We rent robots by the month to machine shops and moulders, and the arms come back scraped, soaked in coolant and with torn hoses. I want our own six-axis industrial robot arm for loading and unloading machines, 400 a year. It has to carry 20 kg at 1143 mm, measured from the turning axis to the wrist centre. The wrist must hold 42 N m on axes four and five and 20 N m on axis six. I need at least 180 degrees a second on the three main axes and 400 on the wrist, at least 300 degrees of swing at the base, and ±0.1 mm repeatability.

Customers bolt it to a floor or hang it from a ceiling, on our existing plates: four M20 on a 250 mm square. Tools fit ISO 9409-1-50-4-M6. It runs from the cabinet we already have, with 230 V three-phase drives and 24 V for brakes. Make it IP65, with no cable or hose where it can snag. Near the wrist, customers need twelve signal lines and two 10 mm air lines at 0.8 MPa. Upright and facing forward it must stay within 620 mm across, so it fits between machines, and under 190 kg for our hoists. It mustn't lose its position when the power is off or when a fitter does routine service.

Aim for 9,000 euros in parts and assembly. We have milling, turning, grinding and gear hobbing with hardening, but no gear grinder. Around us there are sheet metal and welding shops, foundries for sand and die casting, forges, extruders, plastics and rubber moulders, painters, and electronics and cable houses.

# The design

**What 20 kg at 1143 mm asks of the joints**

The links set the reach: 180 mm from J1 to J2, 410 mm of upper arm, then 530 forward and 160 up to the wrist centre. That is 180 + 410 + √(530² + 160²) = 1143.6 mm.

The wrist's 42 N m fixes how far out the load may sit: 42 / 196 N = 0.214 m from the wrist centre. With the arm stretched level, the payload loads J2 with 196 × (0.964 + 0.214) = 231 N m. The links add an estimated 245 N m, so J2 must hold about 480 N m continuously. J3 sees 196 × (0.554 + 0.214) = 150 N m from the payload and about 225 N m in all.

**A shoulder that also works upside down**

A gas spring could relieve J2 and allow a smaller motor. Under a ceiling it would push the wrong way and add to the load, so J2 carries everything by motor and reducer.

The upper arm hangs on one side of the shoulder. Motor and reducer lie in line on the J2 axis, and the far side of the arm stays free for cables. The width is 258 mm to the left and 288.5 to the right, 546 in all. A fork with a second cheek as deep as the first, 79 mm, would make 625 and miss the limit.

**Motors and reducers**

I allow about 80% efficiency on the main axes.

- **J2:** a 2 kW motor of 6.4 N m through 101:1 gives 6.4 × 101 × 0.8 = 517 N m; I rate it at 515. The reducer is good for 784. Peak is 1540 N m, which leaves about 1060 for acceleration. 
- **J3:** 1 kW, 3.2 × 126 × 0.8 = 322 N m, rated 320.
- **J1:** the same 2 kW motor as J2. The reducer limits it to 490 N m.
- **J4, J5, J6:** rated 66, 51 and 24 N m against 42, 42 and 20. J4 and J5 have a 400 W motor each, of the same type.

J1 to J3 use cycloidal reducers for their shock capacity. The wrist axes use strain-wave units, which are lighter at the end of the arm. The fastest motor is J4's: 75 rpm × 50 × 1.4 = 5250 rpm, so the motors must be good for 5500. All have brakes and absolute encoders.

**Leaving the middle of J1 open**

A motor in line with J1 would block the way for the cables. It stands 90 mm to the side and drives a hollow reducer through a 22:68 spur pair of module 2.

The pair must come before the reducer. Its 0.1 mm of backlash at a radius of 68 mm becomes 0.1 / 68 / 32.54 × 1143 = 0.05 mm at full reach. After the reducer it would be 1.7 mm. That also lets us finish-hob before hardening and do without a gear grinder. J4 has the same arrangement with 30:42 teeth.

**A wrist that fits between machine and chuck**

A J5 motor in line with its reducer would reach more than 200 mm out from the forearm's middle plane. I put it 180 mm back, across the forearm, with a 9 mm HTD 5M belt. At the drive's peak of 127 N m and 75% efficiency in the reducer the belt pulls 127 / 50 / 0.75 / 0.0207 = 164 N. That has to be compared with the belt maker's rating, and a wider belt drawn if 9 mm falls short. The motor plate slides ±2 mm to tension it. J6's 200 W motor sits inside the wrist body.

**Iron below, aluminium above**

Base and turret are ductile iron: stiff and cheap. J2 doesn't lift them, and with them the arm comes to an estimated 166 of 190 kg. The link castings from the upper arm outward are A356-T6, since each kilogram there costs J2 torque. The upper arm is a closed box, about 135 × 79 mm at its waist with 6 mm walls. J2's full 1540 N m gives about 20 MPa in bending there, against a fatigue strength of about 60 for sand-cast A356-T6. The notches at the hubs, and the twist from the arm's place beside the load, are still to be worked out.

Steel goes where aluminium would yield. Twelve M10 on a 112 mm circle hold the arm to the J2 reducer. At 65 N m each pulls 32 kN, so friction carries 12 × 32 × 0.15 × 56 = 3,230 N m, twice the peak. A 5 mm steel ring spreads the load of their heads.

**Castings at 400 a year**

The cost target rules out die-casting tools for twelve different aluminium bodies at this volume, and milling hollow links from solid wastes most of the block. Sand casting with cores gives the hollow shapes. It asks for draft, 2.5 mm of stock on most machined faces, and metal left round the screw holes so that they stay blind. The motor, forearm and belt covers are cast too, as they take the knocks. Flat lids and brackets are laser-cut, and gaskets are die-cut.

**Sixteen lines through the joints**

Twelve motor cables, an earth wire, the signal cable and two air tubes run inside. The bundle is 47 mm across in J1's 48 mm tube, and 29 mm in J4's 30 mm tube. At J2 and J3 the reducers are solid, so cast ducts carry the harness round to the free side of the arm and in along the axis.

Twist decides the free lengths. J1 has 0.53 m for 170 degrees, or 321 degrees a metre. J4 has 0.68 m for 190, and J5 0.4 m for 130. All stay below the cable's 360. Brackets and combs tie the ends so that no plug is twisted.

**Coolant out, grease in**

Covers close on 1 mm NBR gaskets squeezed to 0.8. Lip seals close the moving joints; where they would run on aluminium there is a steel sleeve. A gutter below the J1 seal drains to the side. Every reducer but the sealed J5 unit has grease plugs reached from outside.

**End stops**

Polyurethane buffers catch J1, J2 and J3 just past their ranges. On J1 an iron lug then takes the drive's peak: 1225 / 0.161 m = 7.6 kN, or 67 MPa of shear in the dog's 12 mm dowel, where even mild steel yields at about 135. The tongue meets the lug on about 8 × 9 mm, which makes 106 MPa; ductile iron yields at about 250.

**Building and servicing it**

The J1 unit goes into the turret and both go onto the base; the carrier is screwed from below. J2 and the upper arm follow, then the elbow with its J3 drive, then the forearm and wrist built on the bench. The harness is drawn through before the ducts' lids and the covers close.

The motors of J1 to J4 sit behind covers of their own, and J5's behind the belt cover. J6's comes out through the wrist's nose, once flange and reducer are off. J4's gear case has six M5 of its own, so it comes off while the forearm stays on. The encoder battery is behind a side cover. Its board takes a fresh pack before the old one is unplugged.

A lock for changing the J5 belt, not drawn yet, is to come in the box: a slotted steel block with a tongue. A longer M5 holds it on the J5 reducer in place of the rearmost case screw, inside the belt's loop. J5 is jogged by up to 0.14 degrees until a groove of the pulley faces the tongue, and the block is slid in. The brake holds the motor's pulley.

**Check against the brief**

- **Reach and payload:** 1143.6 mm, met. With 20 kg J3 holds about 225 of 320 N m, met on estimated link masses. J2's 480 of 515 isn't shown, as 7% is too little on estimated masses and efficiency. The links must be weighed and J2's torque measured before release; if it falls short, J2 needs a larger motor.
- **Wrist loads:** met, 66, 51 and 24 N m. J5's spare 9 N m would carry 9 kg at 0.1 m, more than the wrist itself weighs.
- **Speed:** 210 to 260 and 450 to 600 degrees a second by ratio, met with motors for 5500 rpm.
- **Swing:** 340 degrees, met as drawn. That the resized J1 stops leave 300 is to be checked.
- **Repeatability:** to be tested. Play in the pilots can raise J1's gear backlash to 0.16 mm, or 0.08 mm at full reach.
- **Floor and ceiling, M20 on 250 mm:** met. On a wall, J1 would hold the full load at full reach only for short times.
- **Tool flange:** met, with the holes, the 31.5 mm recess and a 63 mm step, 7 mm high, turned on the rim. A plain 70 mm disc would not take tools that centre outside.
- **Cabinet supply:** met for the voltages, 230 V motors and 24 V brakes. Whether its drives give the peak currents, 33 A each for J1 and J2, and read encoders that count without a battery is to be checked. So is whether its controller can watch the 250 mm/s limit safely.
- **Air and signal lines:** met, on top of the forearm. Nothing runs outside between base and forearm. From there to the tool the customer's own lines cross the wrist in the open, so on that stretch a hose can still snag, and your wish for none that can is missed. Hiding them takes a hollow wrist with new J5 and J6 drives. A sleeve would only bundle them, and the slack that J5 and J6 need could still catch; would that do for you?
- **IP65:** to be tested, upright and hanging, as the J1 gutter only drains upright.
- **Width:** 546 mm, met.
- **Mass:** estimated at 166 kg, to be weighed.
- **Position kept:** met with the power off, for 5.2 Ah / 0.3 mA = 17,300 hours or about two years on one pack, and through a battery change. A change of the J5 belt will keep it only once the lock is made. One tooth is 360 / 26 = 13.8 degrees of the pulley, or 0.28 of J5. Lock and brake must hold both pulleys well within half a tooth, so that the new belt goes back into the same teeth. Missed when an encoder is unplugged at its motor or the J5 belt has torn: that axis must then be set to its zero mark again. The motors need encoders that count without a battery, which the cabinet must read.
- **400 a year:** the processes suit it.
- **9,000 euros:** not costed; prices for motors, reducers, castings and assembly must be added up before release. Shared motors, sand castings and unground gears serve it.

Some weak spots stay open. The stops catch the arm at jog speed, not in a crash at full speed, which the controller must prevent. Full load and speed are missed: the stops must be resized for them, and their travel has to be worked out and may cost some of J1's 40 spare degrees. The arm must be slung before a brake is released. Each brake has a hold-to-run button in the cabinet, across its relay, so it closes when the hand lets go. A lock for J2 and J3 while a motor is off is missed: they need pins, whose places and holes have to be worked out for 480 and 225 N m. Without them the arm stays slung until the motor is back. Within their ranges J2 and J3 can fold the elbow or forearm against the J1 hood or the turret, so the controller blocks those poses. The links can crush a hand, so the arm works behind a fence. Its gate cuts the drives. While it is open they run only as long as the fitter inside holds a three-position enabling switch, and the controller then keeps the arm below 250 mm/s.

The model that follows has no resized stops, no locking pins, no encoders that count without a battery, no lock for the J5 belt and no hollow wrist. The first four hold up its release, and so does your answer on the sleeve.

design.py (build123d, millimetres) builds the pieces and their assembly, and ends with product, the parts list, where each made piece names the folder of its shop programs. Its other words: bodies: what moves as one, the first standing still; joins: how the copies of a body hold; joints: a tree, each at 0 in the pose drawn; couples: gears, screws, belts and cables; cables: drawn only; order: each copy with the way it comes from, and how far; show: about six seconds of the product at work; stands: false if it is held, hung or bolted down; mounted: what a wall, door or bench holds; yearly: how many are made in a year; spec: the ratings, loads, sizes and flows of such a product; drives: what moves each axis; tools: tool points with their payload. Part 1 of 5:

FILE: design.py
"""X runs forward, y to the robot's left, z up; each link is drawn in a frame of its own."""
import contextlib
import functools
import math
from bisect import bisect
from itertools import accumulate

from build123d import *


def circle(pcd, count, start=0.0):
    """Places evenly spaced on a bolt circle."""
    return [polar(pcd / 2, start + 360 * k / count) for k in range(count)]


def polar(radius, angle):
    return radius * math.cos(math.radians(angle)), radius * math.sin(math.radians(angle))


def corners(a, b, at=(0, 0)):
    return [(at[0] + i * a, at[1] + j * b) for i, j in ((1, -1), (1, 1), (-1, 1), (-1, -1))]


def box(x0, x1, y0, y1, r):
    """The outline of a rectangle with round corners, as four circles (x, y, radius)."""
    return [(x1 - r, y0 + r, r), (x1 - r, y1 - r, r), (x0 + r, y1 - r, r), (x0 + r, y0 + r, r)]


# ---------------------------------------------------------------- axes and pose
J2_X, J2_Z = 180, 430
ARM_LENGTH = 410
J4_Z = 160  # above J3
FOREARM_LENGTH = 530
FLANGE_X = 116  # from the wrist centre
LEAN, RISE = 26.5, 16

ROBOT = Location()
ARM = Pos(J2_X, 0, J2_Z) * Rot(0, -90 - LEAN, 0)  # x from J2 to J3
ELBOW = ARM * Pos(ARM_LENGTH, 0, 0) * Rot(0, 90 + LEAN - RISE, 0)  # on J3, x along the forearm
WRIST = ELBOW * Pos(FOREARM_LENGTH, 0, J4_Z)  # on the wrist centre

STOCK = 2.5  # machining stock on castings
DRAFT = 1.5
GASKET, GASKET_GAP = 1.0, 0.8  # free, and squeezed by the torque of its screws
PITCH = {3: 0.5, 4: 0.7, 5: 0.8, 6: 1.0, 8: 1.25, 10: 1.5, 12: 1.75}
CLEAR = {3: 3.4, 4: 4.5, 5: 5.5, 6: 6.6, 8: 9, 10: 11}
SINK = {3: 6.5, 4: 7.5, 5: 9.5, 6: 11, 8: 14, 10: 18}  # counterbores
COVER_SEAT = 5  # under the screw heads of a cast cover
SEAT_STOCK, HOOD_SPOT, J2_COVER_SPOT = 1.5, (12, 45), (13, 30)  # spot faces under the M5 of the two tall covers: diameter, and how far up the wall the cutter runs out
BACKLASH = 0.05  # off each tooth; the flanks are finish-hobbed before hardening, where a gear grinder would grind them after it
SLIP = 0.04  # off the diameter of a pilot
SPLINE_BACKLASH = 0.08  # leaves a splined shaft 0.04 each way, for the play in the pilots of its motor and its reducer
EASE = 0.08  # more play on the pilot of a cable ring, which only centres a lip seal
PRESS = 0.02  # interference of a bearing ring
SLOT_PLAY, SLOT_ROOM = 0.02, 1  # of a dowel in its slot: across it, and to each end
BOND = 0.2  # off the diameter of a milled spigot, for the compound under its sleeve
FLOAT = 0.3  # behind the outer ring of a bearing that only supports
SQUEEZED = {1.5: 1.15, 2.5: 2, 3.53: 2.8, 3.55: 2.8}  # O-ring cords in their seats
ORING_GAP = SQUEEZED[3.55]
DOWEL = {"dog": (12, 28), "j2": (8, 16), "j3": (8, 16), "j4 case": (6, 16), "j4": (6, 16), "shoulder duct": (6, 16), "elbow duct": (4, 10), "flange": (5, 10), "j1 stop": (16, 40)}  # ISO 2338
O_RING = {  # bore and cord
    "j1 tube": (52, 1.5), "j1 carrier inner": (95, 3.55), "j1 carrier outer": (140, 3.55), "j1 case": (183.7, 3.53), "j1 motor": (103, 3.55),
    "j2 case": (183.7, 3.53), "j2 motor": (115, 2.5), "j2 output": (140, 3.55), "j3 case": (125, 3.55), "j3 motor": (73, 2.5), "j3 output": (103, 3.55),
    "j4 motor": (53, 2.5), "j4 tube": (32, 1.5), "j6 motor": (45, 2.5), "j6 case": (51, 2.5), "j6 ring": (72, 1.5)}

# ---------------------------------------------------------------- base
FOOT, FOOT_TOP, FOOT_RELIEF, FOOT_PAD = 152, 19, 7, 72
ANCHORS, ANCHOR_SEAT = corners(125, 125), (38, 17.5)  # spot faces for M20 cap screws on washers: diameter, height
DRUM_R, BASE_TOP = 154, 213
BOX_BACK, BOX_SIDE, BOX_Z = -236, 96, (15, 194)
BOSS_Y, BOSSES = 162, [(-76, 154), (76, 154)]
DECK_TOP, DECK_UNDER, DECK_BOSS, BASE_BRACKET_X = 160, 139, 129, -35
FLOOR_Z, FLOOR_THICK, FLOOR_SCREWS = 8, 3, circle(268, 16, 11.25)
GUTTER_Z, GUTTER_WALL, DRAIN_D, DRAINS_X = 176, 8, 10, (-30, 30)  # the gutter lies 6 below the J1 seal, and drains to the left
J1_STOP, J1_STOP_TOP, J1_BUFFER, J1_BUFFER_Z = (-178, 0), 208, (36, 14), 193.5  # a pin in a polyurethane bush, on the connector box
J1_LUG, J1_LUG_TOP, J1_LUG_ANGLE, TONGUE_HALF = box(-165, -148, -15.5, 15.5, 2), 206, 172, 10  # the dog's tongue lies on the lug when it has pressed the bush in by 3
EARTH_BOSS, EARTH_BOSS_Y = (-190, 60), 106  # for the site's earth wire
PANEL_Z, PANEL_HALF, PANEL_OPENING = 105, (88, 80), box(-74, 74, -66, 66, 10)
PANEL_SCREWS = [*corners(81, 73), *corners(20, 73), (81, 0), (-81, 0)]
HATCH, HATCH_HALF, HATCH_THICK = (-175, 105), (40, 56), 10
HATCH_SCREWS = corners(34, 50)
PACK_AT, PACK_SCREWS, BOARD_AT, BOARD_HALF, BOARD_SCREWS = (0, -16), [(-21, 0), (21, 0)], (0, 27), (26, 14), [(-22, 0), (22, 0)]
BOARD_PLUGS = [(-8, 7), (8, 7), (0, -8)]  # pack, spare pack, encoders
SOCKETS, SOCKET_HALF = [(4, -2), (-48, -19)], (46.5, 36.5)  # bulkhead housings: size 16B for power, 10B for the encoders
BASE_SIGNAL, BASE_AIR, AIR_HOLE = (54, 22), [(54, -12), (54, -44)], 21

# ---------------------------------------------------------------- J1 and turret
TURRET_Z, DISC_TOP = 215, 245
J1_MARK = (0, DRUM_R - 2), (0, DRUM_R + 4)
J1_CASE_HOLES = [polar(104, 11.25 + 22.5 * k) for k in range(16) if k not in (5, 6)]
J1_FROM_ABOVE, J1_FROM_BELOW = J1_CASE_HOLES[10:12], J1_CASE_HOLES[:10] + J1_CASE_HOLES[12:]
J1_CARRIER_HOLES = circle(118, 9, 20)
J1_TUBE_Z, J1_TUBE_TOP, J1_TUBE_HOLES = 146, 264, circle(72, 4, 45)
J1_MODULE, J1_TEETH, J1_GEAR_Z, J1_GEAR_HOLES = 2, (22, 68), 234, circle(75, 6)
J1_CENTRES, J1_MOTOR_ANGLE, J1_MOTOR_Z = J1_MODULE * sum(J1_TEETH) / 2, 135, 290
TOWER_TOP, HOOD_STEP, HOOD_TOP = 340, 436, 508
TOWER = box(-16, 174, -84, 84, 40)  # x runs from J1 through the motor
HOOD_CROWN = [(24, -44, 25), (J1_CENTRES, 0, 69), (24, 44, 25)]
COMB_BOSS, COMB_SCREWS = box(5, 32, -58, -31, 6), [(12, -38), (12, -51)]  # beside the J1 motor, for the comb over the cable tube
COMB_R, COMB_CABLES = 19.5, {(1, 0): (-90, 8), (1, 1): (-60, 5), (2, 0): (-150, 8), (2, 1): (-120, 5)}  # motor and lead: angle from the J1 motor, and diameter
HOOD_SCREWS = [(168, 0), (-10, 0), *corners(48, 78, (79, 0))]
NECK = [  # z, x0, x1, y0, y1, fullness
    (236, -122, 147, -80, 128, 2.5), (256, -120, 144, -72, 122, 2.6), (276, -115, 149, -64, 111, 2.7), (296, -105, 170, -57, 94, 2.8), (316, -87, 205, -52, 76, 3),
    (336, -51, 237, -47, 66, 3.1), (357, -4, 258, -44, 61, 3.2), (378, 39, 270, -42, 59, 3.3), (399, 73, 274, -41, 58, 3.4), (420, 92, 274, -40, 57, 3.4)]
DOG_Z, DOG_FRONT, DOG_HALF, DOG_SCREWS = 240, 182, 37, [(170, -26), (170, 26)]
DOG_DOWEL = [(170, 0)]
J1_INLET, J1_OUTLET = (35, 150, 246), (0, 152, 162)  # grease goes in above the reducer and comes out under it
PORT_Y, PORT_Z = -158, (247, 330)  # where the shoulder duct meets the turret
PORT_SCREWS, PORT_EAR = [(14, 255), (14, 322)], [(-85, 288)]
PORT_DOWELS, PORT_RECESS = [(14, 288), (-86, 272)], box(-77, 6, PORT_Z[0] - 0.5, PORT_Z[1] + 0.5, 11)  # the gasket lies between two metal lands
POST, POST_TOP = (-90, -140), 367
REAR_STOP, REAR_STOP_TOP, REAR_BUFFER = (-8, -142), 342, (30, 25)  # meets the upper arm a degree past J2's rear limit
REAR_STUD = (8, 10)

# ---------------------------------------------------------------- J2 and J3; y of each face, from the motor out to the arm
J2_R, J2_COVER_R = 112, 108
J2_COVER_END, J2_COVER_Y, J2_MOTOR_Y, J2_CASE_Y, J2_RING_Y, J2_OUT_Y, J2_HUB_Y = 257, 68, 0, -50, -67, -112, -126
J2_CASE_HOLES, J2_OUT_HOLES, J2_COVER_SCREWS = circle(204, 16, 11.25), circle(112, 12, 15), circle(200, 6, 30)
J2_MARK_Z, J2_MARK_SCREWS = J2_Z + 115, [(J2_X - 11, -36), (J2_X + 11, -36)]
J3_R, J3_COVER_R = 83, 81
J3_COVER_END, J3_COVER_Y, J3_MOTOR_Y, J3_CASE_Y, J3_RING_Y, J3_OUT_Y, J3_HUB_Y = 198, 87, 20, -75, -94, -122, -132
J3_CASE_HOLES, J3_OUT_HOLES, J3_COVER_SCREWS = circle(150, 16, 11.25), circle(82, 9, 20), circle(147, 6, 30)
SPLINE_MODULE, SPLINE_TEETH = 1.25, 17
J2_SPLINE, J3_SPLINE = (-70, -88), (-85, -103)
J2_DOWEL, J3_DOWEL = [(56, 0)], [(41, 0)]  # between the screws of each output
J2_OUTLET_Z, J3_OUTLET_Z = 41.5, 22.5  # along each seal ring: grease comes out beyond the reducer

# ---------------------------------------------------------------- upper arm and cable ducts
ARM_OUT, ARM_PARTING, ARM_FLOOR, RING_SEAT = -212, -142, -138, -203
ARM_OUTLINE = [(0, 0, 98), (268, -567, -500), (ARM_LENGTH, 0, 79), (236, 468, -400)]
ARM_FLARE = [(0, -6, 104), (318, -574, -500), *ARM_OUTLINE[2:]]  # at the parting, the front wall stands out to the J2 hub
ARM_PADS, ARM_PAD_Y = (130, 296), -218
J2_RING_R, J2_RING_SCREWS = 90, circle(168, 10, 0)
J3_RING_R, J3_RING_SCREWS = 74, circle(136, 10, 0)
PRESSURE_RING, PRESSURE_THICK, PRESSURE_SEAT = {"j2": (46, 66), "j3": (31, 51)}, 5, ARM_FLOOR + 2  # steel, under the screws of each output
BUFFER, BUFFER_Y, BUFFER_SPIGOT = (106, 66), -104, (20, 12)  # on the elbow
J3_STOPS = [(285, -41, 37), (322, 83, 133)]  # x, z, heading: the buffer meets one a degree past each end of J3's range
STOP_TOP, STOP_SUNK, STOP_BOSS = J3_HUB_Y + 1, 5, box(-20, 20, -24, 24, 10)
J2_LUG, J2_LUG_Y, J2_LUG_TILT = polar(139, -LEAN), -81, 11  # where it leaves J2 its whole range, and lies flat on the turret's cone
J2_PAD, J2_PAD_PLATE, J2_PAD_Y, J2_PAD_BACK, J2_PAD_SCREWS, J2_RIB_END = (25, 45, 30), 5, -109, 18, [(0, -15), (0, 15)], (58, 36)  # the forward buffer, and the rib behind it at its root and its tip
REAR_PAD, REAR_PAD_TILT = (180, 82), 6  # lies flat on the J2 rear buffer
BRACKET_SEAT, HUB_BRACKET = -235, (10, -49)
SHOULDER_BRACKET, ELBOW_BRACKET = (121, 328, 60), (10, 52, 79)  # x, z, heading
LID_THICK, SHOULDER_PAD, ELBOW_LID_Y = 3, [(28, 308), (50, 274)], -282
DUCT_IN, DUCT_OUT, SPIGOT_D, SPIGOT_END = -224, -285, 85, -205
SHOULDER_DUCT = [(J2_X, J2_Z, 55), (-6, 450, -120), (-30, 314, 16), (-30, 263, 16), (20, 436, 189)]
SHOULDER_BEND = (-10, -222)  # the upright axis round which the duct turns in to the turret
SHOULDER_LID = [(J2_X, J2_Z, 42), (-30, 470, -165), (113, 328, 35), (35, 478, 194)]
SHOULDER_LID_SCREWS = [(159, 459), (214, 419), (173, 351), (110, 299), (92, 349), (129, 405)]
ELBOW_PORT, ELBOW_PORT_Y, ELBOW_PORT_SCREWS = (97, J4_Z), -84, corners(33, 33)
ELBOW_PORT_DOWELS, ELBOW_GASKET_R = [(37, 25), (-37, -25)], 41
DUCT_FLAT, DUCT_FLAT_ANGLE = 32, 187  # the tube is flat where it nears the upper arm, so that the buffer takes an overrun
ELBOW_DUCT = [(0, 0, 55), (203, 12, -141), (*ELBOW_PORT, 41), (205, -40, 262)]
ELBOW_LID_SCREWS = [(76, 181), (123, 145), (90, 112), (57, 57), (38, -21), (-43, 5), (-21, 68), (18, 127)]

# ---------------------------------------------------------------- elbow and J4
NOSE_X, NOSE_R = 225, 80
BACK_X, BACK_TILT, BACK_DEPTH = -4, 25, 40
BACK_OVAL = (77, 78, 112, (2.9, 2.3))  # the rear cover: half width, below and above the J4 axis, fullness
ELBOW_ROWS = [  # x on the J4 axis, tilt, half width, below, above, fullness below and above
    (-34, 32, 76, 152, 119, 2.1, 2.3), (BACK_X, BACK_TILT, 77, 168, 112, 2.1, 2.3), (25, 17, 78, 182, 107, 2.15, 2.27), (52, 9.5, 79, 192, 104, 2.5, 2.24), (74, 4.5, 79, 189, 103, 3.1, 2.2),
    (92, 2.5, 79, 168, 103, 3.7, 2.18), (107, 2.5, 80, 141, 103, 3.7, 2.15), (123, 2.5, 81, 115, 103, 3.2, 2.1), (141, 2.5, 81, 97, 102, 2.65, 2.05),
    (162, 2, 81, 87, 99, 2.25, 2), (183, 1, 81, 83, 93, 2.05, 2), (205, 0, 80, 81, 85, 2, 2), (NOSE_X + STOCK, 0, NOSE_R, NOSE_R, NOSE_R, 2, 2)]
BACK_SCREWS = [(63, -30), (-63, -30), (58, 53), (-58, 53), (0, -71)]
TOP_PADS, TOP_PAD_Z, TOP_PAD_HOLES = (76, 132), 267, [(0, -18), (0, 18)]
J4_WALL, J4_SEAT, J4_MOTOR_X = 162, 174, 125
J4_MODULE, J4_TEETH, J4_GEAR_X, J4_GEAR_HOLES = 1.5, (30, 42), (138, 150), circle(46, 6)
J4_CENTRES = J4_MODULE * sum(J4_TEETH) / 2
J4_CASE_R = 48  # the reducer's screws; between them lie its dowel, the gear case's own screws and the way of the grease
J4_CASE_HOLES, J4_CASE_DOWEL = circle(2 * J4_CASE_R, 12, 15), [(0, -J4_CASE_R)]
GEAR_CASE_SCREWS = [polar(J4_CASE_R, a) for a in (0, 30, 150, 180, 240, 300)]
J4_OUT_HOLES, J4_DOWEL, J4_TUBE_HOLES, J4_PILOT = circle(124, 12, 15), [(62, 0)], circle(50, 4, 45), (80, 3)
J4_PORT_X, J4_FEED, J4_DRAIN, GREASE_WAY = 168, [(0, J4_CASE_R)], [(0, -68)], 5  # grease goes from the top into the pinion's pocket, through the gears and the reducer, and out at the bottom of the nose

# ---------------------------------------------------------------- forearm and wrist
FOREARM_BACK = NOSE_X + 2 - FOREARM_LENGTH
FOREARM_SIDE, COVER_OUT, FORK, FORK_BACK = 75, 89, 57, -108
FOREARM_OUTLINE = [(0, 0, 66), (-274, 40, 26), (-274, -40, 26)]
COVER_OUTLINE = [(0, 0, 62), (-273, 39, 23), (-273, -39, 23)]
TRAY = [(0, 0, 48), (-266, 36, 12), (-266, -36, 12)]
COVER_SCREWS = [*[(x, z) for x in (-276, -203, -122, -50, 6) for z in (-55.5, 55.5)], (56, 0)]
COVER_BOSSES = corners(22, 39, (-84, 0))
COVER_HIGH = COVER_OUT - FOREARM_SIDE - GASKET_GAP
COVER_ROOF = COVER_HIGH - 3.5
BELT_RIM_SCREWS, BELT_NOSE_SCREWS = COVER_SCREWS[:8], [polar(58.3, a) for a in range(-90, 91, 45)]
BELT_DRUM_R, BELT_DRUM_HIGH, BELT_NOSE_SEAT = 54.5, 16.2, 14.2  # the left cover is higher over the J5 reducer
BELT_ROOM, BELT_ROOF = [(0, 0, 36), (-222, 21, 14), (-222, -21, 14)], 32.2  # and higher still over the belt
FORK_STEP, CHEEK_PAD = -90, polar(62, 63)
J4_MARK_Y, J4_MARK_HALF, J4_MARK_SCREWS = -84, 14, [(FOREARM_BACK + 3, -8), (FOREARM_BACK + 3, 8)]
USER_X, USER_Z, USER_UNDER, USER_PORTS = -140, 81, 66, (-31, 0, 31)
BELT_PITCH, BELT_TEETH, BELT_Y, J5_MOTOR_X = 5, (22, 26), (95, 104), -180  # 480-5M-9
BELT_GROOVE, PULLEY_STOCK = (1.6, 2.2, 0.5, 4.22), 0.2  # HTD 5M: radius of the bottom, depth, radius of the tips and width between their centres
J5_MOTOR_Y, J5_PLATE_SCREWS = FOREARM_SIDE, corners(49, 26)
J5_OUT_Y, J5_SEAT, J5_CASE_HOLES, J5_OUT_HOLES = 42, FOREARM_SIDE, circle(96, 10), circle(42, 8, 22.5)
BEARING_Y, TRUNNION_PILOT, TRUNNION_HOLES = -64, 56, circle(64, 6, 30)
TRUNNION_LIP, WRIST_COMB_SCREWS, WRIST_COMB_HALF = (-8, -3), [polar(20, a) for a in (-60, 60)], 5  # a comb on the lip holds the two J6 cables beside the J5 axis
WRIST_R, WRIST_SIDE, WRIST_NOSE_R, WRIST_FACE = 63, 55, 53, 70
J6_MOTOR_X, J6_PLATE_THICK, J6_OUT_X = 46, 12, 96
J6_CASE_HOLES, J6_OUT_HOLES, J6_DOWEL = circle(84, 8, 22.5), circle(21, 6), [polar(19, 30)]
END_RING_R, END_RING_X, END_PLATE_THICK, END_SCREWS = 52.5, 99, 1.5, circle(98, 4, 45)
TOOL_HOLES, TOOL_DOWEL, TOOL_RECESS, TOOL_STEP = circle(50, 4), [polar(25, 45)], 31.5, (63, 7)  # holes, centring recess and outer step (diameter, height) of ISO 9409-1-50-4-M6

# ---------------------------------------------------------------- servo motors
SERVOS = {
    "2 kW": dict(frame=130, flange=12, pilot=(110, 6), pcd=145, bolt=8, shaft=(22, 45), key=6, ends=(135, 175, 205)),
    "1 kW": dict(frame=80, flange=8, pilot=(70, 3), pcd=90, bolt=6, shaft=(19, 35), key=6, ends=(95, 127, 150)),
    "400 W": dict(frame=60, flange=7, pilot=(50, 3), pcd=70, bolt=5, shaft=(14, 25), key=5, ends=(72, 100, 122)),
    "200 W": dict(frame=60, flange=7, pilot=(50, 3), pcd=70, bolt=5, shaft=(14, 25), key=5, ends=(46, 72, 94))}
SHAFT_THREAD = {"2 kW": (6, 16), "1 kW": (6, 16), "200 W": (5, 12)}  # for the end screw of a hub: size and depth
KEYWAY = {5: 2.3, 6: 2.8}  # depth in the hub, DIN 6885


# ================================================================ planes
def up(z, x=0, y=0):
    return Plane((x, y, z), (1, 0, 0), (0, 0, 1))


def down(z, x=0, y=0):
    return Plane((x, y, z), (1, 0, 0), (0, 0, -1))


def right(y, x=0, z=0):
    return Plane((x, y, z), (1, 0, 0), (0, -1, 0))


def left(y, x=0, z=0):
    return Plane((x, y, z), (1, 0, 0), (0, 1, 0))


def ahead(x, y=0, z=0):
    return Plane((x, y, z), (0, 1, 0), (1, 0, 0))


def behind(x, y=0, z=0):
    return Plane((x, y, z), (0, 1, 0), (-1, 0, 0))


def turned(plane, angle):
    return Plane(plane.origin, plane.x_dir.rotate(Axis((0, 0, 0), plane.z_dir), angle), plane.z_dir)


def flipped(plane):
    """True where the plane is seen from the back. Places on a plane are always given as (x, y), (x, z) or (y, z)."""
    return plane.z_dir.dot(Vector(1, -1, 1)) < 0


def spots(plane, points):
    return [Plane(plane.from_local_coords((u, -v if flipped(plane) else v, 0)), plane.x_dir, plane.z_dir) for u, v in points]


def grown(outline, by):
    return [(x, y, r + by) for x, y, r in outline]


def seen(plane, outline):
    return [(x, -y, r) for x, y, r in outline[::-1]] if flipped(plane) else outline


J1_MOTOR_AT = polar(J1_CENTRES, J1_MOTOR_ANGLE)
BACK = Plane((BACK_X, 0, J4_Z), (0, 1, 0), (-math.cos(math.radians(BACK_TILT)), 0, math.sin(math.radians(BACK_TILT))))


def tower(z):
    return turned(up(z), J1_MOTOR_ANGLE)


# ================================================================ shapes
def tangents(outline):
    """An outline is a belt laid anticlockwise round circles; a negative radius is a hollow. Gives (centre, radius, normal in, normal out) for each."""
    def normal(a, b):
        angle = math.atan2(b[1] - a[1], b[0] - a[0]) - math.acos((a[2] - b[2]) / math.dist(a[:2], b[:2]))
        return Vector(math.cos(angle), math.sin(angle))
    normals = [normal(a, b) for a, b in zip(outline, outline[1:] + outline[:1])]
    return [(Vector(x, y), r, normals[k - 1], normals[k]) for k, (x, y, r) in enumerate(outline)]


def swing(r, a, b):
    angle = math.degrees(math.atan2(b.Y, b.X) - math.atan2(a.Y, a.X)) % 360
    return angle if r > 0 else angle - 360


def belt(outline):
    """The face inside an outline."""
    if len(outline) == 1:
        return Face(Wire.make_circle(outline[0][2], up(0, *outline[0][:2])))
    arcs, edges = tangents(outline), []
    for (c, r, a, b), (c2, r2, _, _) in zip(arcs, arcs[1:] + arcs[:1]):
        edges.append(Edge.make_three_point_arc(c + a * r, c + a.rotate(Axis.Z, swing(r, a, b) / 2) * r, c + b * r))
        edges.append(Edge.make_line(c + b * r, c2 + b * r2))
    return Face(Wire(edges))


def contour(points):
    """Edges through points (r, z, corner) in the XZ plane; corner is a radius, or a chamfer if negative."""
    at, edges = [Vector(p[0], 0, p[1]) for p in points], []
    last = at[0]
    for k in range(1, len(at) - 1):
        corner = points[k][2] if len(points[k]) > 2 else 0
        a, b = (at[k - 1] - at[k]).normalized(), (at[k + 1] - at[k]).normalized()
        half = math.radians(a.get_angle(b)) / 2
        back = corner / math.tan(half) if corner > 0 else -corner
        start, end = at[k] + a * back, at[k] + b * back
        if (start - last).length > 1e-6:
            edges.append(Edge.make_line(last, start))
        if corner > 0:
            edges.append(Edge.make_three_point_arc(start, at[k] + (a + b).normalized() * (corner / math.sin(half) - corner), end))
        elif corner < 0:
            edges.append(Edge.make_line(start, end))
        last = end
    return [*edges, Edge.make_line(last, at[-1])]


def half_section(profile):
    """The closed half section (r, z, corner) of a round piece."""
    middle = [(a + b) / 2 for a, b in zip(profile[0][:2], profile[-1][:2])]
    return Face(Wire(contour([middle, *profile, middle]))).clean()


def spun(plane, profile):
    return Solid.revolve(half_section(profile), 360, Axis.Z).transform_shape(plane.reverse_transform)


def rod(plane, d, z0, z1):
    return Solid.make_cylinder(d / 2, z1 - z0, plane.offset(z0))


def prism(plane, outline, z0, z1):
    return Solid.extrude(plane.offset(z0) * belt(seen(plane, outline)), plane.z_dir * (z1 - z0))


def edged(plane, outline, rim):
    """An outline with a shaped rim: points (outward, height, corner radius) from the underside to the top."""
    deep = min(p[0] for p in rim) - 100
    edges = contour([(deep, rim[0][1]), *rim, (deep, rim[-1][1])])[1:-1]
    outline, faces = seen(plane, outline), []
    arcs = tangents(outline)
    for (c, r, a, b), (c2, r2, _, _) in zip(arcs, arcs[1:] + arcs[:1]):
        for edge in edges:
            angle = swing(r, a, b)
            start, end = (edge.moved(Plane(c + n * r, n).location) for n in (a, b))
            faces.append(Face.revolve(start, abs(angle), Axis(c, (0, 0, angle))))
            faces.append(Face.extrude(end, c2 + b * r2 - c - b * r))
    faces += [belt(grown(outline, p.X)).moved(Pos(0, 0, p.Z)) for p in (edges[0] @ 0, edges[-1] @ 1)]
    return Solid(Shell(faces)).fix().transform_shape(plane.reverse_transform)


def slab(plane, outline, below, above, r_below=0, r_above=0, draft=DRAFT):
    """An outline drawn out to both sides of its parting plane, with draft and round edges."""
    slope = math.tan(math.radians(draft))
    parting = [(0, 0)] if below and above and draft else []
    return edged(plane, outline, [(-below * slope, -below, r_below), *parting, (-above * slope, above, r_above)])


def oval(plane, half, below, above, fullness, middle=0):
    """A cross section: 2 is an ellipse, 3 is full, 6 nearly square; (below, above) where they differ."""
    points = []
    for high, power, way in zip((above, -below), fullness[::-1] if isinstance(fullness, tuple) else (fullness,) * 2, (1, -1)):
        fine = [Vector(way * half * math.copysign(abs(math.cos(t)) ** (2 / power), math.cos(t)), middle + high * abs(math.sin(t)) ** (2 / power)) for t in (k * math.pi / 600 for k in range(601))]
        run = [0, *accumulate((b - a).length for a, b in zip(fine, fine[1:]))]
        for k in range(14):
            i = bisect(run, s := run[-1] * k / 14) - 1
            points.append(fine[i] + (fine[i + 1] - fine[i]) * ((s - run[i]) / (run[i + 1] - run[i])))
    points = points[21:] + points[:21]
    return Wire([Edge.make_spline([plane.from_local_coords(p) for p in points], periodic=True, parameters=list(range(29)))])


def neck(rows, wall=0):
    """A smooth solid along z through rows (z, x0, x1, y0, y1, fullness); with wall, the room inside it."""
    sections = []
    for k, (z, *sides, fullness) in enumerate(rows):
        a, b = rows[max(k - 1, 0)], rows[min(k + 1, len(rows) - 1)]
        x0, x1, y0, y1 = (s + way * wall * math.hypot(1, (b[i] - a[i]) / (b[0] - a[0])) for i, (s, way) in enumerate(zip(sides, (1, -1, 1, -1)), 1))
        sections.append(oval(turned(up(z, (x0 + x1) / 2, (y0 + y1) / 2), -90), (y1 - y0) / 2, (x1 - x0) / 2, (x1 - x0) / 2, fullness))
    return Solid.make_loft(sections)


def back_oval(inset, lift):
    """The elbow's rear section, on a plane lifted off its rear face."""
    half, below, above, fullness = BACK_OVAL
    return oval(Plane(BACK.offset(lift).origin, (0, 1, 0), -BACK.z_dir), half - inset, below - inset, above - inset, fullness)


def involute(module, teeth, thinner=0.0, tip=1.0, root=1.25):
    """A spur gear's face, 20 degrees, with a tooth on +x."""
    pitch, angle = module * teeth / 2, math.radians(20)
    base, low, high = pitch * math.cos(angle), pitch - root * module, pitch + tip * module
    roll = lambda r: math.tan(a := math.acos(min(base / r, 1))) - a
    half = lambda r: math.degrees((math.pi * module / 2 - thinner) / (2 * pitch) + roll(pitch) - roll(r))
    first, edges = max(base, low), []
    radii = [first + (high - first) * f for f in (0, 0.15, 0.4, 0.7, 1)]
    for k in range(teeth):
        at, step = 360 * k / teeth, 360 / teeth
        for way in (-1, 1):
            edges.append(Edge.make_spline([Vector(*polar(r, at + way * half(r))) for r in radii]))
            if first > low:
                edges.append(Edge.make_line(polar(low, at + way * half(low)), polar(first, at + way * half(first))))
        edges.append(Edge.make_three_point_arc(*(polar(high, at + way * half(high)) for way in (-1, 0, 1))))
        edges.append(Edge.make_three_point_arc(polar(low, at + half(low)), polar(low, at + step / 2), polar(low, at + step - half(low))))
    return Face(Wire(edges))


# ================================================================ machined features
# Each notes itself in FEATURES, where the piece's programs find it.
# A feature's plane looks out of the metal, toward the tool.
FEATURES, BLANKS = [], []


@contextlib.contextmanager
def machining(piece):
    """Cuts the features that are noted inside it from the piece's blank."""
    first = len(FEATURES)
    yield
    BLANKS.append(piece.part)
    add([solid for feature in FEATURES[first:] for solid in feature["solids"]], mode=Mode.SUBTRACT)


def cut(kind, plane, solids, **sizes):
    FEATURES.append(dict(kind=kind, plane=plane, solids=solids, **sizes))


def faced(plane, outline, stock=STOCK):
    """An open face within the outline."""
    cut("face", plane, [prism(plane, outline, 0, stock + 1.5)], outline=seen(plane, outline), rise=stock + 1)


def pocket(plane, outline, depth, island=None, rise=0):
    """A pocket, or a step round an island; rise: metal that stands above the plane."""
    room = prism(plane, outline, -depth, rise + 0.5)
    cut("pocket", plane, [room.cut(prism(plane, island, -depth - 1, rise + 1)) if island else room],
        outline=seen(plane, outline), depth=depth, island=island and seen(plane, island), rise=rise)


def bore(plane, d, depth, lead=0.5, rise=0):
    """A bore with a lead-in."""
    mouth = [(d / 2, -lead), (d / 2 + lead, 0), (d / 2 + lead, rise + 0.5)] if lead else [(d / 2, rise + 0.5)]
    cut("bore", plane, [spun(plane, [(0, -depth), (d / 2, -depth), *mouth, (0, rise + 0.5)])], d=d, depth=depth, lead=lead, rise=rise)


def spigot(plane, d, height, outside, lead=0.5):
    """A round spigot, from its end face down to a shoulder that reaches the diameter outside."""
    ring = spun(plane, [(d / 2, -height), (outside / 2, -height), (outside / 2, 0.5), (d / 2 - lead - 0.5, 0.5), (d / 2, -lead)])
    cut("spigot", plane, [ring], d=d, depth=height, outside=outside, lead=lead)


def drill_point(d, depth):
    return [(0, -depth - d / 2 * math.tan(math.radians(20))), (d / 2, -depth)]


def drilled(plane, points, d, depth, ream=False, rise=0):
    """Before a reamer the drill is 0.2 smaller, and goes 0.5 deeper."""
    foot = [*drill_point(d - 0.2, depth + 0.5), (d / 2 - 0.1, -depth), (d / 2, -depth)] if ream else drill_point(d, depth)
    hole = [*foot, (d / 2, rise + 0.5), (0, rise + 0.5)]
    cut("drill", plane, [spun(p, hole) for p in spots(plane, points)], at=spots(plane, points), d=d, depth=depth, ream=ream, rise=rise)


def sunk(plane, points, d, rise):
    """Counterbores or spot faces with their floor on the plane."""
    cut("sink", plane, [rod(p, d, 0, rise + 0.5) for p in spots(plane, points)], at=spots(plane, points), d=d, rise=rise)


def screw_holes(plane, points, size, grip, rise=0, sink=None):
    """Clearance holes for screws whose heads bear on the plane, counterbored where metal rises above it."""
    if rise:
        sunk(plane, points, sink or SINK[size], rise)
    drilled(plane, points, CLEAR[size], grip + 1)


def tapped(plane, points, size, depth, pitch=None, deeper=0, rise=0):
    """Threads at their major diameter; the drill goes 2.5 pitches further, or deeper still."""
    pitch = pitch or PITCH[size]
    core, reach = round(20 * (size - pitch)) / 20, depth + 2.5 * pitch + deeper
    hole = [*drill_point(core, reach), (core / 2, -depth), (size / 2, -depth), (size / 2, rise + 0.5), (0, rise + 0.5)]
    cut("tap", plane, [spun(p, hole) for p in spots(plane, points)], at=spots(plane, points), d=size, pitch=pitch, core=core, depth=depth, reach=reach, rise=rise)


def plug_port(plane, length, rise, thread=10):
    """M10 x 1 under a spot face, drilled on into the room behind."""
    sunk(plane, [(0, 0)], 16, rise)
    tapped(plane, [(0, 0)], 10, thread, pitch=1, deeper=max(length - thread - 2.5, 0))


def ring_groove(plane, use):
    """The groove of an O-ring in a face; the ring sits snug on the inner wall."""
    inner, cord = O_RING[use]
    pocket(plane, disc(inner / 2 + 1.3 * cord), SQUEEZED[cord], island=disc(inner / 2))


def zero_mark(plane, start, end, depth=3):
    """A notch that lines up with its mate on the next link when the joint stands at zero."""
    pocket(plane, [(*start, 1.6), (*end, 1.6)], depth, rise=0.5)


def earth_point(plane):
    """A bare spot for a lug whose tail points to the plane's -y, and its own screw hole."""
    faced(plane, seen(plane, [(0, 0, 7), (0, -14, 7)]), stock=1.5)
    tapped(plane, [(0, 0)], 4, 8.2)


def dowel_holes(plane, points, use):
    """Reamed, a little deeper than half the pin."""
    d, length = DOWEL[use]
    drilled(plane, points, d, length / 2 + 0.5, ream=True)


def dowel_slot(plane, point, use, centre=(0, 0)):
    """For a dowel that only clocks its piece: the slot points at the pilot or dowel that centres it, so that their distance may scatter."""
    (d, length), at = DOWEL[use], Vector(point)
    way, depth = (at - Vector(centre)).normalized() * SLOT_ROOM, length / 2 + 0.5
    outline = [(end.X, end.Y, (d + SLOT_PLAY) / 2) for end in (at - way, at + way)]
    cut("slot", plane, [prism(plane, outline, -depth, 0.5)], outline=seen(plane, outline), d=d, depth=depth)


def groove(plane, r0, r1, z0, z1, end, inside=False):
    """A turned groove between two radii, cut from that end of the piece."""
    cut("groove", plane, [spun(plane, [(r0, z0), (r1, z0), (r1, z1), (r0, z1)])], r=r1 if inside else r0, start=r0 if inside else r1, z0=z0, z1=z1, end=end, inside=inside)


def keyway(d, width, z0, z1):
    """DIN 6885, on +x of a bore of diameter d."""
    to = d / 2 + KEYWAY[width]
    cut("keyway", up(0), [Solid.make_box(to, width, z1 - z0, up(z0, 0, -width / 2))], w=width, to=to, z0=z0, z1=z1)


def gear_teeth(module, teeth, z0, z1, backlash=BACKLASH):
    """Involute teeth, cut into a blank that has their tip diameter."""
    gaps = rod(up(0), module * (teeth + 3), z0, z1).cut(Solid.extrude(up(z0 - 1) * involute(module, teeth, backlash, tip=1.1), (0, 0, z1 - z0 + 2)))
    cut("teeth", up(0), gaps.solids(), module=module, teeth=teeth, z0=z0, z1=z1, backlash=backlash)


def disc(r):
    return [(0, 0, r)]


def blended(body, others, radius):
    """Bodies of a casting as one, with a fillet where the others meet the first."""
    whole = body.fuse(*others)
    on = lambda solid, edge: Shell(solid.faces()).distance_to(edge @ 0.37) < 0.01
    return whole.solid().fillet(radius, [e for e in whole.edges() if any(on(other, e) for other in others) and on(body, e)])


# ================================================================ castings: the outer body with its stock, and the room that the core leaves
J1_PORTS = [left(y, x, z) for x, y, z in (J1_INLET, J1_OUTLET)]
J4_INLET, J4_OUTLET = up(J4_Z + 95, J4_PORT_X), down(J4_Z - 81, J4_PORT_X)


@functools.cache
def base_body():
    top = BASE_TOP + STOCK
    drum = spun(up(0), [(0, 10), (159, 10), (159, FOOT_TOP), (149.5, FOOT_TOP, 8), (DRUM_R, 190), (DRUM_R, top), (0, top)])
    bosses = [spun(turned(p, 70), [(0, -55), (18.5, -55), (14.5, STOCK, 1.5), (0, STOCK)]) for p in spots(right(-BOSS_Y), BOSSES) + spots(left(BOSS_Y), BOSSES)]  # for the transport fixture
    with BuildPart() as base:
        add(blended(drum, bosses, 5))
        add(prism(up(0), [(0, 0, 200)], 0, 30).cut(prism(up(0), box(-FOOT, FOOT, -FOOT, FOOT, 26), 0, 30)), mode=Mode.SUBTRACT)
        add(prism(up(0), box(-FOOT, FOOT, -FOOT, FOOT, 26), -STOCK, FOOT_TOP))
        # the foot stands on four pads
        for plane in (right(0), ahead(0)):
            add(prism(plane, [(FOOT_PAD, -20, 5), (FOOT_PAD - 8, FOOT_RELIEF - 5, 5), (8 - FOOT_PAD, FOOT_RELIEF - 5, 5), (-FOOT_PAD, -20, 5)], -170, 170), mode=Mode.SUBTRACT)
        # connector box, with a pad for the battery cover, a boss for the earth terminal and the lug of the J1 stop
        connector_box = slab(right(0), box(BOX_BACK - STOCK - 2, -70, *BOX_Z, 12), BOX_SIDE - 1, BOX_SIDE - 1, 8, 8, draft=1.1)
        add(blended(base.part.solid(), [connector_box], 4), mode=Mode.REPLACE)
        add(slab(right(16 - BOX_SIDE, *HATCH), box(-41, 41, -57, 57, 8), 0, 16 + STOCK))
        add(spun(left(EARTH_BOSS_Y, *EARTH_BOSS), [(0, -14), (13, -14), (12, STOCK, 1.5), (0, STOCK)]))
        add(slab(up(BOX_Z[1] - 4), J1_LUG, 0, J1_LUG_TOP - BOX_Z[1] + 4))
    return base.part.solid()


@functools.cache
def base_room():
    """Under the deck, with the connector box; it is open below, behind and to the right."""
    ceiling = GUTTER_Z - GUTTER_WALL
    with BuildPart() as room:
        add(spun(up(0), [(0, -STOCK), (124, -STOCK), (124, 20), (142.5, 20, 6), (146.5, ceiling, 6), (113, ceiling, 5), (113, 150, 8), (84, 150, 6), (72, DECK_UNDER - 1, 6),
                         (46, DECK_UNDER - 1, 2), (44, DECK_BOSS - STOCK, 2), (0, DECK_BOSS - STOCK)]))
        add(slab(right(0), box(BOX_BACK + 13, -100, BOX_Z[0] + 11, ceiling - 1, 6), BOX_SIDE - 10, BOX_SIDE - 10, 5, 5, draft=0).cut(rod(up(0), 270, 120, 200)))
        add(slab(right(0), box(BOX_BACK + 13, -159, 140, BOX_Z[1] - 9, 6), BOX_SIDE - 10, BOX_SIDE - 10, 5, 5, draft=0))
        add(prism(right(-BOX_SIDE, *HATCH), box(-41, 41, -57, 57, 8), -13, 0), mode=Mode.SUBTRACT)  # keeps the cover's screw holes blind
        add([rod(up(BOX_Z[1], *J1_STOP), 42, -34, 0), rod(J1_PORTS[1], 22, -60, 0)], mode=Mode.SUBTRACT)  # metal round the stop pin and the grease outlet
        add(prism(behind(BOX_BACK, 0, PANEL_Z), PANEL_OPENING, -19, 6))
        add(prism(right(-BOX_SIDE, *HATCH), box(-29, 29, -46, 46, 8), -16, 4))
    return room.part.solid()


@functools.cache
def base_well():
    """The well in which the J1 reducer sits."""
    top = BASE_TOP + STOCK
    return spun(up(0), [(0, 125), (24, 125), (24, DECK_TOP + STOCK), (91, DECK_TOP + STOCK), (91, 171), (102, 171), (102, 184), (113, 184), (117, GUTTER_Z, 2), (145, GUTTER_Z, 5), (145, top), (0, top)])


def port_outline():
    return box(-104, 26, *PORT_Z, 12)


@functools.cache
def turret_body():
    low = TURRET_Z - STOCK
    barrel = spun(left(0, J2_X, J2_Z), [(0, J2_CASE_Y - STOCK), (J2_R, J2_CASE_Y - STOCK), (J2_R, -20), (J2_COVER_R, J2_COVER_Y + STOCK), (0, J2_COVER_Y + STOCK)])
    with BuildPart() as turret:
        add(blended(neck(NECK), [barrel], 5))
        add(prism(tower(TOWER_TOP + STOCK), grown(TOWER, 4), 0, 80), mode=Mode.SUBTRACT)  # room for the hood
        add(spun(turned(up(0), J1_MOTOR_ANGLE), [(0, low), (DRUM_R, low), (DRUM_R, DISC_TOP, 3), (83, DISC_TOP, 2), (79, 258, 6), (0, 258)]))
        add(slab(tower(TOWER_TOP + STOCK), TOWER, TOWER_TOP + STOCK - 222, 0, 8, draft=0))
        # cable port, with the lifting post and the seat of the J2 rear buffer
        add(slab(right(PORT_Y), port_outline(), 20, STOCK, 4, draft=0))
        add(slab(right(PORT_Y), box(-104, 8, *PORT_Z, 12), 150, 0, 10, draft=0))
        add(prism(up(0), box(-80, -4, -120, -20, 10), DISC_TOP - 5, PORT_Z[0] + 5))
        add(spun(up(0, *POST), [(0, 300), (12, 300), (12, 322), (17, 340, 4), (17, POST_TOP + STOCK), (0, POST_TOP + STOCK)]))
        add(rod(up(0, *REAR_STOP), REAR_BUFFER[0], PORT_Z[1] - 8, REAR_STOP_TOP + STOCK))
        add(rod(J1_PORTS[0], 22, -70, 2))
        # block for the J1 dog, J2 forward stop, pad for the J2 zero plate
        add(slab(up(DOG_Z), box(110, DOG_FRONT, -DOG_HALF, DOG_HALF, 3), STOCK, 31, 0, 2, draft=0))
        add(Solid.make_loft([(up(z) * belt(box(*sides, 5))).outer_wire() for z, *sides in ((233, 98, 152, -123, -70), (246, 101, 151, -123, -79), (272, 111, 149, -122, -97), (306, 121, 147, -121, -104))]))
        add(slab(up(J2_Z + 100), box(J2_X - 19, J2_X + 19, -46, -24, 4), 0, 15 + STOCK))
    return turret.part.solid()


@functools.cache
def turret_room():
    """One room under the hood, in the neck, round the J2 motor and out through the cable port"""
    floor, j2 = 241, left(0, J2_X, J2_Z)
    with BuildPart() as room:
        add(neck(NECK, 7))
        add(prism(tower(TOWER_TOP - 8), grown(TOWER, 11), 0, 90), mode=Mode.SUBTRACT)
        add(slab(tower(floor), grown(TOWER, -7), 0, TOWER_TOP - 12 - floor, 5, 3, draft=0))
        add([rod(up(0), 500, 200, floor - 1), rod(j2, 2 * J2_R - 4, -70, 3), rod(j2, 2 * J2_R - 6, 55, 80)], mode=Mode.SUBTRACT)
        add(prism(tower(0), grown(TOWER, -12), 300, TOWER_TOP + STOCK))
        add([prism(right(PORT_Y), box(-68, 0, 255, 322, 16), -30, STOCK), prism(right(PORT_Y), box(-96, 0, 255, 322, 16), -135, -30)])
        add(spun(j2, [(0, STOCK), (100, STOCK, 4), (100, 56, 4), (90, 56), (90, J2_COVER_Y + STOCK), (0, J2_COVER_Y + STOCK)]))
        # the roof of the gear room, the seat of the J1 motor, and metal for the screws
        add([rod(p, 11, -14, 0) for p in spots(tower(TOWER_TOP), HOOD_SCREWS)], mode=Mode.SUBTRACT)
        add(spun(up(0), [(0, 230), (86, 230), (80, 260, 8), (0, 260)]), mode=Mode.SUBTRACT)
        add(rod(up(0, *J1_MOTOR_AT), 124, 230, J1_MOTOR_Z + STOCK), mode=Mode.SUBTRACT)
        add([rod(J1_PORTS[0], 22, -100, 0), prism(tower(0), COMB_BOSS, 250, J1_MOTOR_Z + STOCK)], mode=Mode.SUBTRACT)
        add([rod(p, 26, -60, STOCK) for p in spots(turned(up(J1_MOTOR_Z, *J1_MOTOR_AT), J1_MOTOR_ANGLE), motor_holes("2 kW"))], mode=Mode.SUBTRACT)
    return room.part.solid()


@functools.cache
def turret_hollows():
    """The J1 gear room, the groove that lightens the disc, and the J2 grease room"""
    low, motor = TURRET_Z - STOCK, up(0, *J1_MOTOR_AT)
    gears = spun(up(0), [(0, low), (92, low), (92, 223), (74, 223), (74, 251, 3), (27, 251), (27, 262), (0, 262)])
    gears = gears.fuse(spun(motor, [(0, 230), (27, 230, 2), (27, 259), (46, 262, 4), (46, J1_MOTOR_Z + STOCK), (0, J1_MOTOR_Z + STOCK)]))
    groove = spun(up(0), [(117, low), (147, low), (145, 234, 5), (119, 234, 5)])
    groove = groove.cut(spun(turned(motor, J1_MOTOR_ANGLE + 180), [(0, low - 1), (34, low - 1), (35.5, 236), (0, 236)])).solid()  # leaves a wall of 8 round the pinion's pocket
    grease = spun(left(0, J2_X, J2_Z), [(0, J2_CASE_Y - STOCK), (92, J2_CASE_Y - STOCK), (92, -36), (86, -36), (86, -21, 5), (52.5, -21), (52.5, STOCK + 1), (0, STOCK + 1)])
    return gears.solid(), groove, grease


def flutes(points, width, start, end, wall=0):
    """The grooves of a motor cover in which its screws lie; with wall, the ribs that they make inside."""
    r, w = math.hypot(*points[0]), width / 2 + wall
    groove = edged(up(0), [(r, 0, w), (r + 40, 0, w)], [(0, start, 0), ((end - start) * math.tan(math.radians(1.2)), end, 0)])
    return [groove.rotate(Axis.Z, math.degrees(math.atan2(y, x))) for x, y in points]


def fluted_cover(r, length, waist, tip, corner, screws, width, seat=COVER_SEAT):
    """A cup along z, its rim on z = 0: its body and its room."""
    shape = lambda wall, low: spun(up(0), [(0, low), (r - wall, low), (waist[0] - wall, waist[1], 300), (tip - wall, length - wall, corner - wall), (0, length - wall)])
    return shape(0, -STOCK).cut(*flutes(screws, width, seat, length)).solid(), shape(4, -STOCK - 1).cut(*flutes(screws, width, -STOCK - 2, length, 4)).solid()


@functools.cache
def j2_cover_casting():
    return fluted_cover(J2_COVER_R, J2_COVER_END - J2_COVER_Y, (101, 110), 91, 42, J2_COVER_SCREWS, 12, COVER_SEAT + SEAT_STOCK)


@functools.cache
def j3_cover_casting():
    return fluted_cover(J3_COVER_R, J3_COVER_END - J3_COVER_Y, (78, 48), 69, 40, J3_COVER_SCREWS, 10)


@functools.cache
def hood_casting():
    """Covers the J1 motor; the crown is round behind, where the elbow passes with J2 right back"""
    ledge, step, high = COVER_SEAT + SEAT_STOCK, HOOD_STEP - TOWER_TOP, HOOD_TOP - TOWER_TOP
    body = edged(up(0), TOWER, [(0, -STOCK, 0), (-0.3, ledge, 0.5), (-11.3, ledge, 0.8), (-13, step, 8)])
    room = edged(up(0), TOWER, [(-15.2, -STOCK - 1, 0), (-17, step - 4, 4)])
    return (body.fuse(edged(up(0), HOOD_CROWN, [(0, step - 16, 0), (-1.7, high, 20)])).solid(),
            room.fuse(edged(up(0), HOOD_CROWN, [(-4, step - 16, 0), (-5.6, high - 4, 16)])).solid())


def arm_hub(x, r, face, boss, out, tip, wall=0):
    if wall:
        return spun(left(0, x), [(0, ARM_FLOOR), (r - wall, ARM_FLOOR, 5), (r - wall, face - 25, 10), (tip - wall + 3, -190, 3), (0, -190)])
    return spun(left(0, x), [(0, out + STOCK), (boss + STOCK, out + STOCK), (boss + STOCK + 0.5, face + STOCK), (r - 0.4, face + STOCK), (r, ARM_PARTING), (r - 0.6, face - 27, 12), (tip, -200), (0, -200)])


def stop_seats(y):
    """The buffer comes from each plane's +y side."""
    return [turned(left(y, x, z), -angle) for x, z, angle in J3_STOPS]


def j2_lug(y):
    """Its +y side leads when J2 goes forward."""
    return turned(left(y, *J2_LUG), LEAN - J2_LUG_TILT)


J2_BUFFER_SEAT = Plane(j2_lug(J2_PAD_Y).from_local_coords((0, -J2_PAD_BACK)), j2_lug(0).x_dir, j2_lug(0).y_dir)
REAR_PAD_SEAT = turned(left(ARM_PARTING, *REAR_PAD), -REAR_PAD_TILT)

def bracket_seat(x, z, heading):
    return turned(right(BRACKET_SEAT, x, z), heading)


ARM_HUBS = [(0, J2_R, J2_HUB_Y, 80, J2_OUT_Y, 89), (ARM_LENGTH, J3_R, J3_HUB_Y, 60, J3_OUT_Y, 72)]


def arm_beam(wall, inner_edge, outer_edge):
    """The box from hub to hub; with wall, the room inside it."""
    slope = math.tan(math.radians(DRAFT))
    rows = [(ARM_FLARE, wall - 9), (ARM_FLARE, 0), (ARM_OUTLINE, ARM_PARTING - ARM_OUT - wall)]
    beam = Solid.make_loft([(right(ARM_PARTING - high) * belt(grown(outline, -wall - abs(high) * slope))).outer_wire() for outline, high in rows], ruled=True)
    for end, radius in ((-1, inner_edge), (0, outer_edge)):
        beam = beam.fillet(radius, beam.faces().sort_by(Axis.Y)[end].edges())
    return beam


@functools.cache
def arm_body():
    pads = [slab(right(ARM_OUT + 2, x), [(0, -23, 13), (0, 23, 13)], 0, ARM_OUT + 2 - ARM_PAD_Y + 1.5, draft=8) for x in ARM_PADS]
    with BuildPart() as arm:
        add(blended(arm_beam(0, 5, 14), pads, 4))
        add([arm_hub(*hub) for hub in ARM_HUBS])
        # inside, the rib for the J2 buffer and the seats of the J3 stops; behind, the pad for the J2 rear buffer
        rib = [(ARM_PARTING, box(-14, 14, J2_PAD_BACK - STOCK - 1.5, J2_RIB_END[0], 5)), (J2_LUG_Y, box(-12.5, 12.5, J2_PAD_BACK - STOCK, J2_RIB_END[1], 3.5))]
        add(Solid.make_loft([(j2_lug(y) * belt(seen(j2_lug(y), outline))).outer_wire() for y, outline in rib]))
        add([slab(seat, STOP_BOSS, 21, STOP_TOP - ARM_PARTING + STOCK, 3) for seat in stop_seats(ARM_PARTING)])
        add(slab(REAR_PAD_SEAT, box(-19, 19, -24, 0, 3), 17, 16, 2, 2))
    return arm.part.solid()


@functools.cache
def arm_room():
    with BuildPart() as room:
        add(arm_beam(6, 2, 8))
        add([rod(right(-189, x), 2 * r + 10, 0, 30) for x, r in ((0, J2_RING_R), (ARM_LENGTH, J3_RING_R))], mode=Mode.SUBTRACT)
        # metal behind the stops and the rib
        add([prism(seat, grown(STOP_BOSS, -1), -21, 12) for seat in stop_seats(ARM_PARTING)], mode=Mode.SUBTRACT)
        add(prism(j2_lug(-146), box(-24, 24, 0, J2_RIB_END[0] + 8, 14), 0, 20), mode=Mode.SUBTRACT)
        add([arm_hub(*hub, wall=7) for hub in ARM_HUBS])
        add([rod(right(-180, x), 2 * r - 32, 0, 34) for x, r in ((0, J2_RING_R), (ARM_LENGTH, J3_RING_R))])
    return room.part.solid()


def shoulder_bend(wall):
    """The shoulder duct runs down from J2, turns in, and ends at the turret's port."""
    half, (x, y) = (DUCT_IN - DUCT_OUT) / 2 - wall, SHOULDER_BEND
    side = slab(right((DUCT_IN + DUCT_OUT) / 2), grown(SHOULDER_DUCT, -wall), half, half, 10 - wall, 13 - wall)
    side = side.split(ahead(x), Keep.TOP).solid()
    end, pivot = side.faces().sort_by(Axis.X)[0], Axis((x, y, 0), (0, 0, -1))
    return side.fuse(Solid.revolve(end, 90, pivot), Solid.extrude(end.rotate(pivot, 90), (0, PORT_Y + STOCK - y, 0))).solid()


def duct_spigot(x, z):
    return spun(left(0, x, z), [(0, DUCT_IN - 3), (SPIGOT_D / 2 + 3, DUCT_IN - 3), (SPIGOT_D / 2 + 2, SPIGOT_END + STOCK), (0, SPIGOT_END + STOCK)])


def bracket_boss(place):
    return prism(bracket_seat(*place), [(*p, 7) for p in BRACKET["arm"]["holes"]], -9, 2)


ACCESS_PORT = spots(right(DUCT_IN - 8, *ELBOW_PORT), ELBOW_PORT_SCREWS)[3]  # a driver reaches the elbow duct's fourth screw through it


def duct_mouth(x, z):
    return spun(left(0, x, z), [(0, DUCT_IN - 8), (42, DUCT_IN - 8), (42, DUCT_IN - 5), (36, DUCT_IN - 5, 4), (36, SPIGOT_END + STOCK), (0, SPIGOT_END + STOCK)])


@functools.cache
def shoulder_duct_body():
    face = left(PORT_Y)
    with BuildPart() as duct:
        add(shoulder_bend(0))
        add(duct_spigot(J2_X, J2_Z))
        add(prism(face, box(-24, 25, PORT_Z[0] + 1, PORT_Z[1] - 1, 8), -72, STOCK))
        add(prism(face, box(-96, -55, 262, 314, 8), -10, STOCK))
        add(slab(right(DUCT_OUT + 2), [(*p, 9) for p in SHOULDER_PAD], 0, 5.5, draft=8))
    return duct.part.solid()


@functools.cache
def shoulder_duct_room():
    with BuildPart() as room:
        add(shoulder_bend(5))
        add([rod(p, 19, -130, 3) for p in spots(left(PORT_Y), PORT_SCREWS)], mode=Mode.SUBTRACT)
        add(prism(right(DUCT_OUT), grown(SHOULDER_LID, 3), -11, 0), mode=Mode.SUBTRACT)
        add(prism(right(DUCT_OUT), grown(SHOULDER_LID, -12), -14, 0))
        add(duct_mouth(J2_X, J2_Z))
        add([rod(p, 11, -16, 0) for p in spots(right(DUCT_OUT), SHOULDER_LID_SCREWS)], mode=Mode.SUBTRACT)
        add([bracket_boss(SHOULDER_BRACKET), *[rod(p, 12, -10, 1) for p in spots(right(DUCT_OUT), SHOULDER_PAD)]], mode=Mode.SUBTRACT)
    return room.part.solid()


def duct_flat(wall):
    return Pos(ELBOW_PORT[0], 0, ELBOW_PORT[1]) * Rot(0, -DUCT_FLAT_ANGLE, 0) * prism(up(0), grown(box(DUCT_FLAT, 80, DUCT_IN + 1, -122, 7), wall), -45, 45)


@functools.cache
def elbow_duct_body():
    flange = left(ELBOW_PORT_Y, *ELBOW_PORT)
    blend = spun(left(DUCT_IN, *ELBOW_PORT), [(0, -6), (62, -6), (62, -0.3), (39.2, -0.3, 20), (39.2, 24), (0, 24)]).intersect(prism(right(0), grown(ELBOW_DUCT, -7), 190, 240))
    with BuildPart() as duct:
        add(slab(right(-255), ELBOW_DUCT, 31, 29, 8, 9))
        add([spun(flange, [(0, -160), (39.5, -160), (39.5, -8 - GASKET_GAP, 2.2), (41.8, -8 - GASKET_GAP), (41.8, 0), (0, 0)]), *blend.solids()])
        add(duct_flat(0), mode=Mode.SUBTRACT)
        add(prism(flange, box(-42, 42, -42, 42, 9), -8 - GASKET_GAP, STOCK))
        add(duct_spigot(0, 0))
    return duct.part.solid()


@functools.cache
def elbow_duct_room():
    with BuildPart() as room:
        add(slab(right(-255), grown(ELBOW_DUCT, -5), 26, 18, 4, 3))
        add([rod(p, 15, -12.5, 0) for p in spots(right(ELBOW_LID_Y), ELBOW_LID_SCREWS)], mode=Mode.SUBTRACT)
        add(prism(right(-255), grown(ELBOW_DUCT, -17), 0, 29))
        add(rod(left(ELBOW_PORT_Y, *ELBOW_PORT), 69, -176, STOCK).cut(duct_flat(5)))
        add(duct_mouth(0, 0))
        add([bracket_boss(ELBOW_BRACKET), rod(ACCESS_PORT, 20, -6, 1.5)], mode=Mode.SUBTRACT)
    return room.part.solid()


def j4_housing(wall=0):
    """From the sloping rear face to the nose, with a throat down to J3; with wall, the room inside."""
    sections = []
    for k, (x, tilt, half, below, above, *fullness) in enumerate(ELBOW_ROWS):
        a, b = ELBOW_ROWS[max(k - 1, 0)], ELBOW_ROWS[min(k + 1, len(ELBOW_ROWS) - 1)]
        steep = math.hypot(1, (b[3] - a[3]) / (b[0] - a[0]))
        plane = Plane((x, 0, J4_Z), (0, 1, 0), Vector(1, 0, 0).rotate(Axis.Y, tilt))
        sections.append(oval(plane, half - wall, below - wall * steep, above - wall, tuple(fullness)))
    return Solid.make_loft(sections).split(BACK.offset(-9 if wall else STOCK), Keep.BOTTOM)
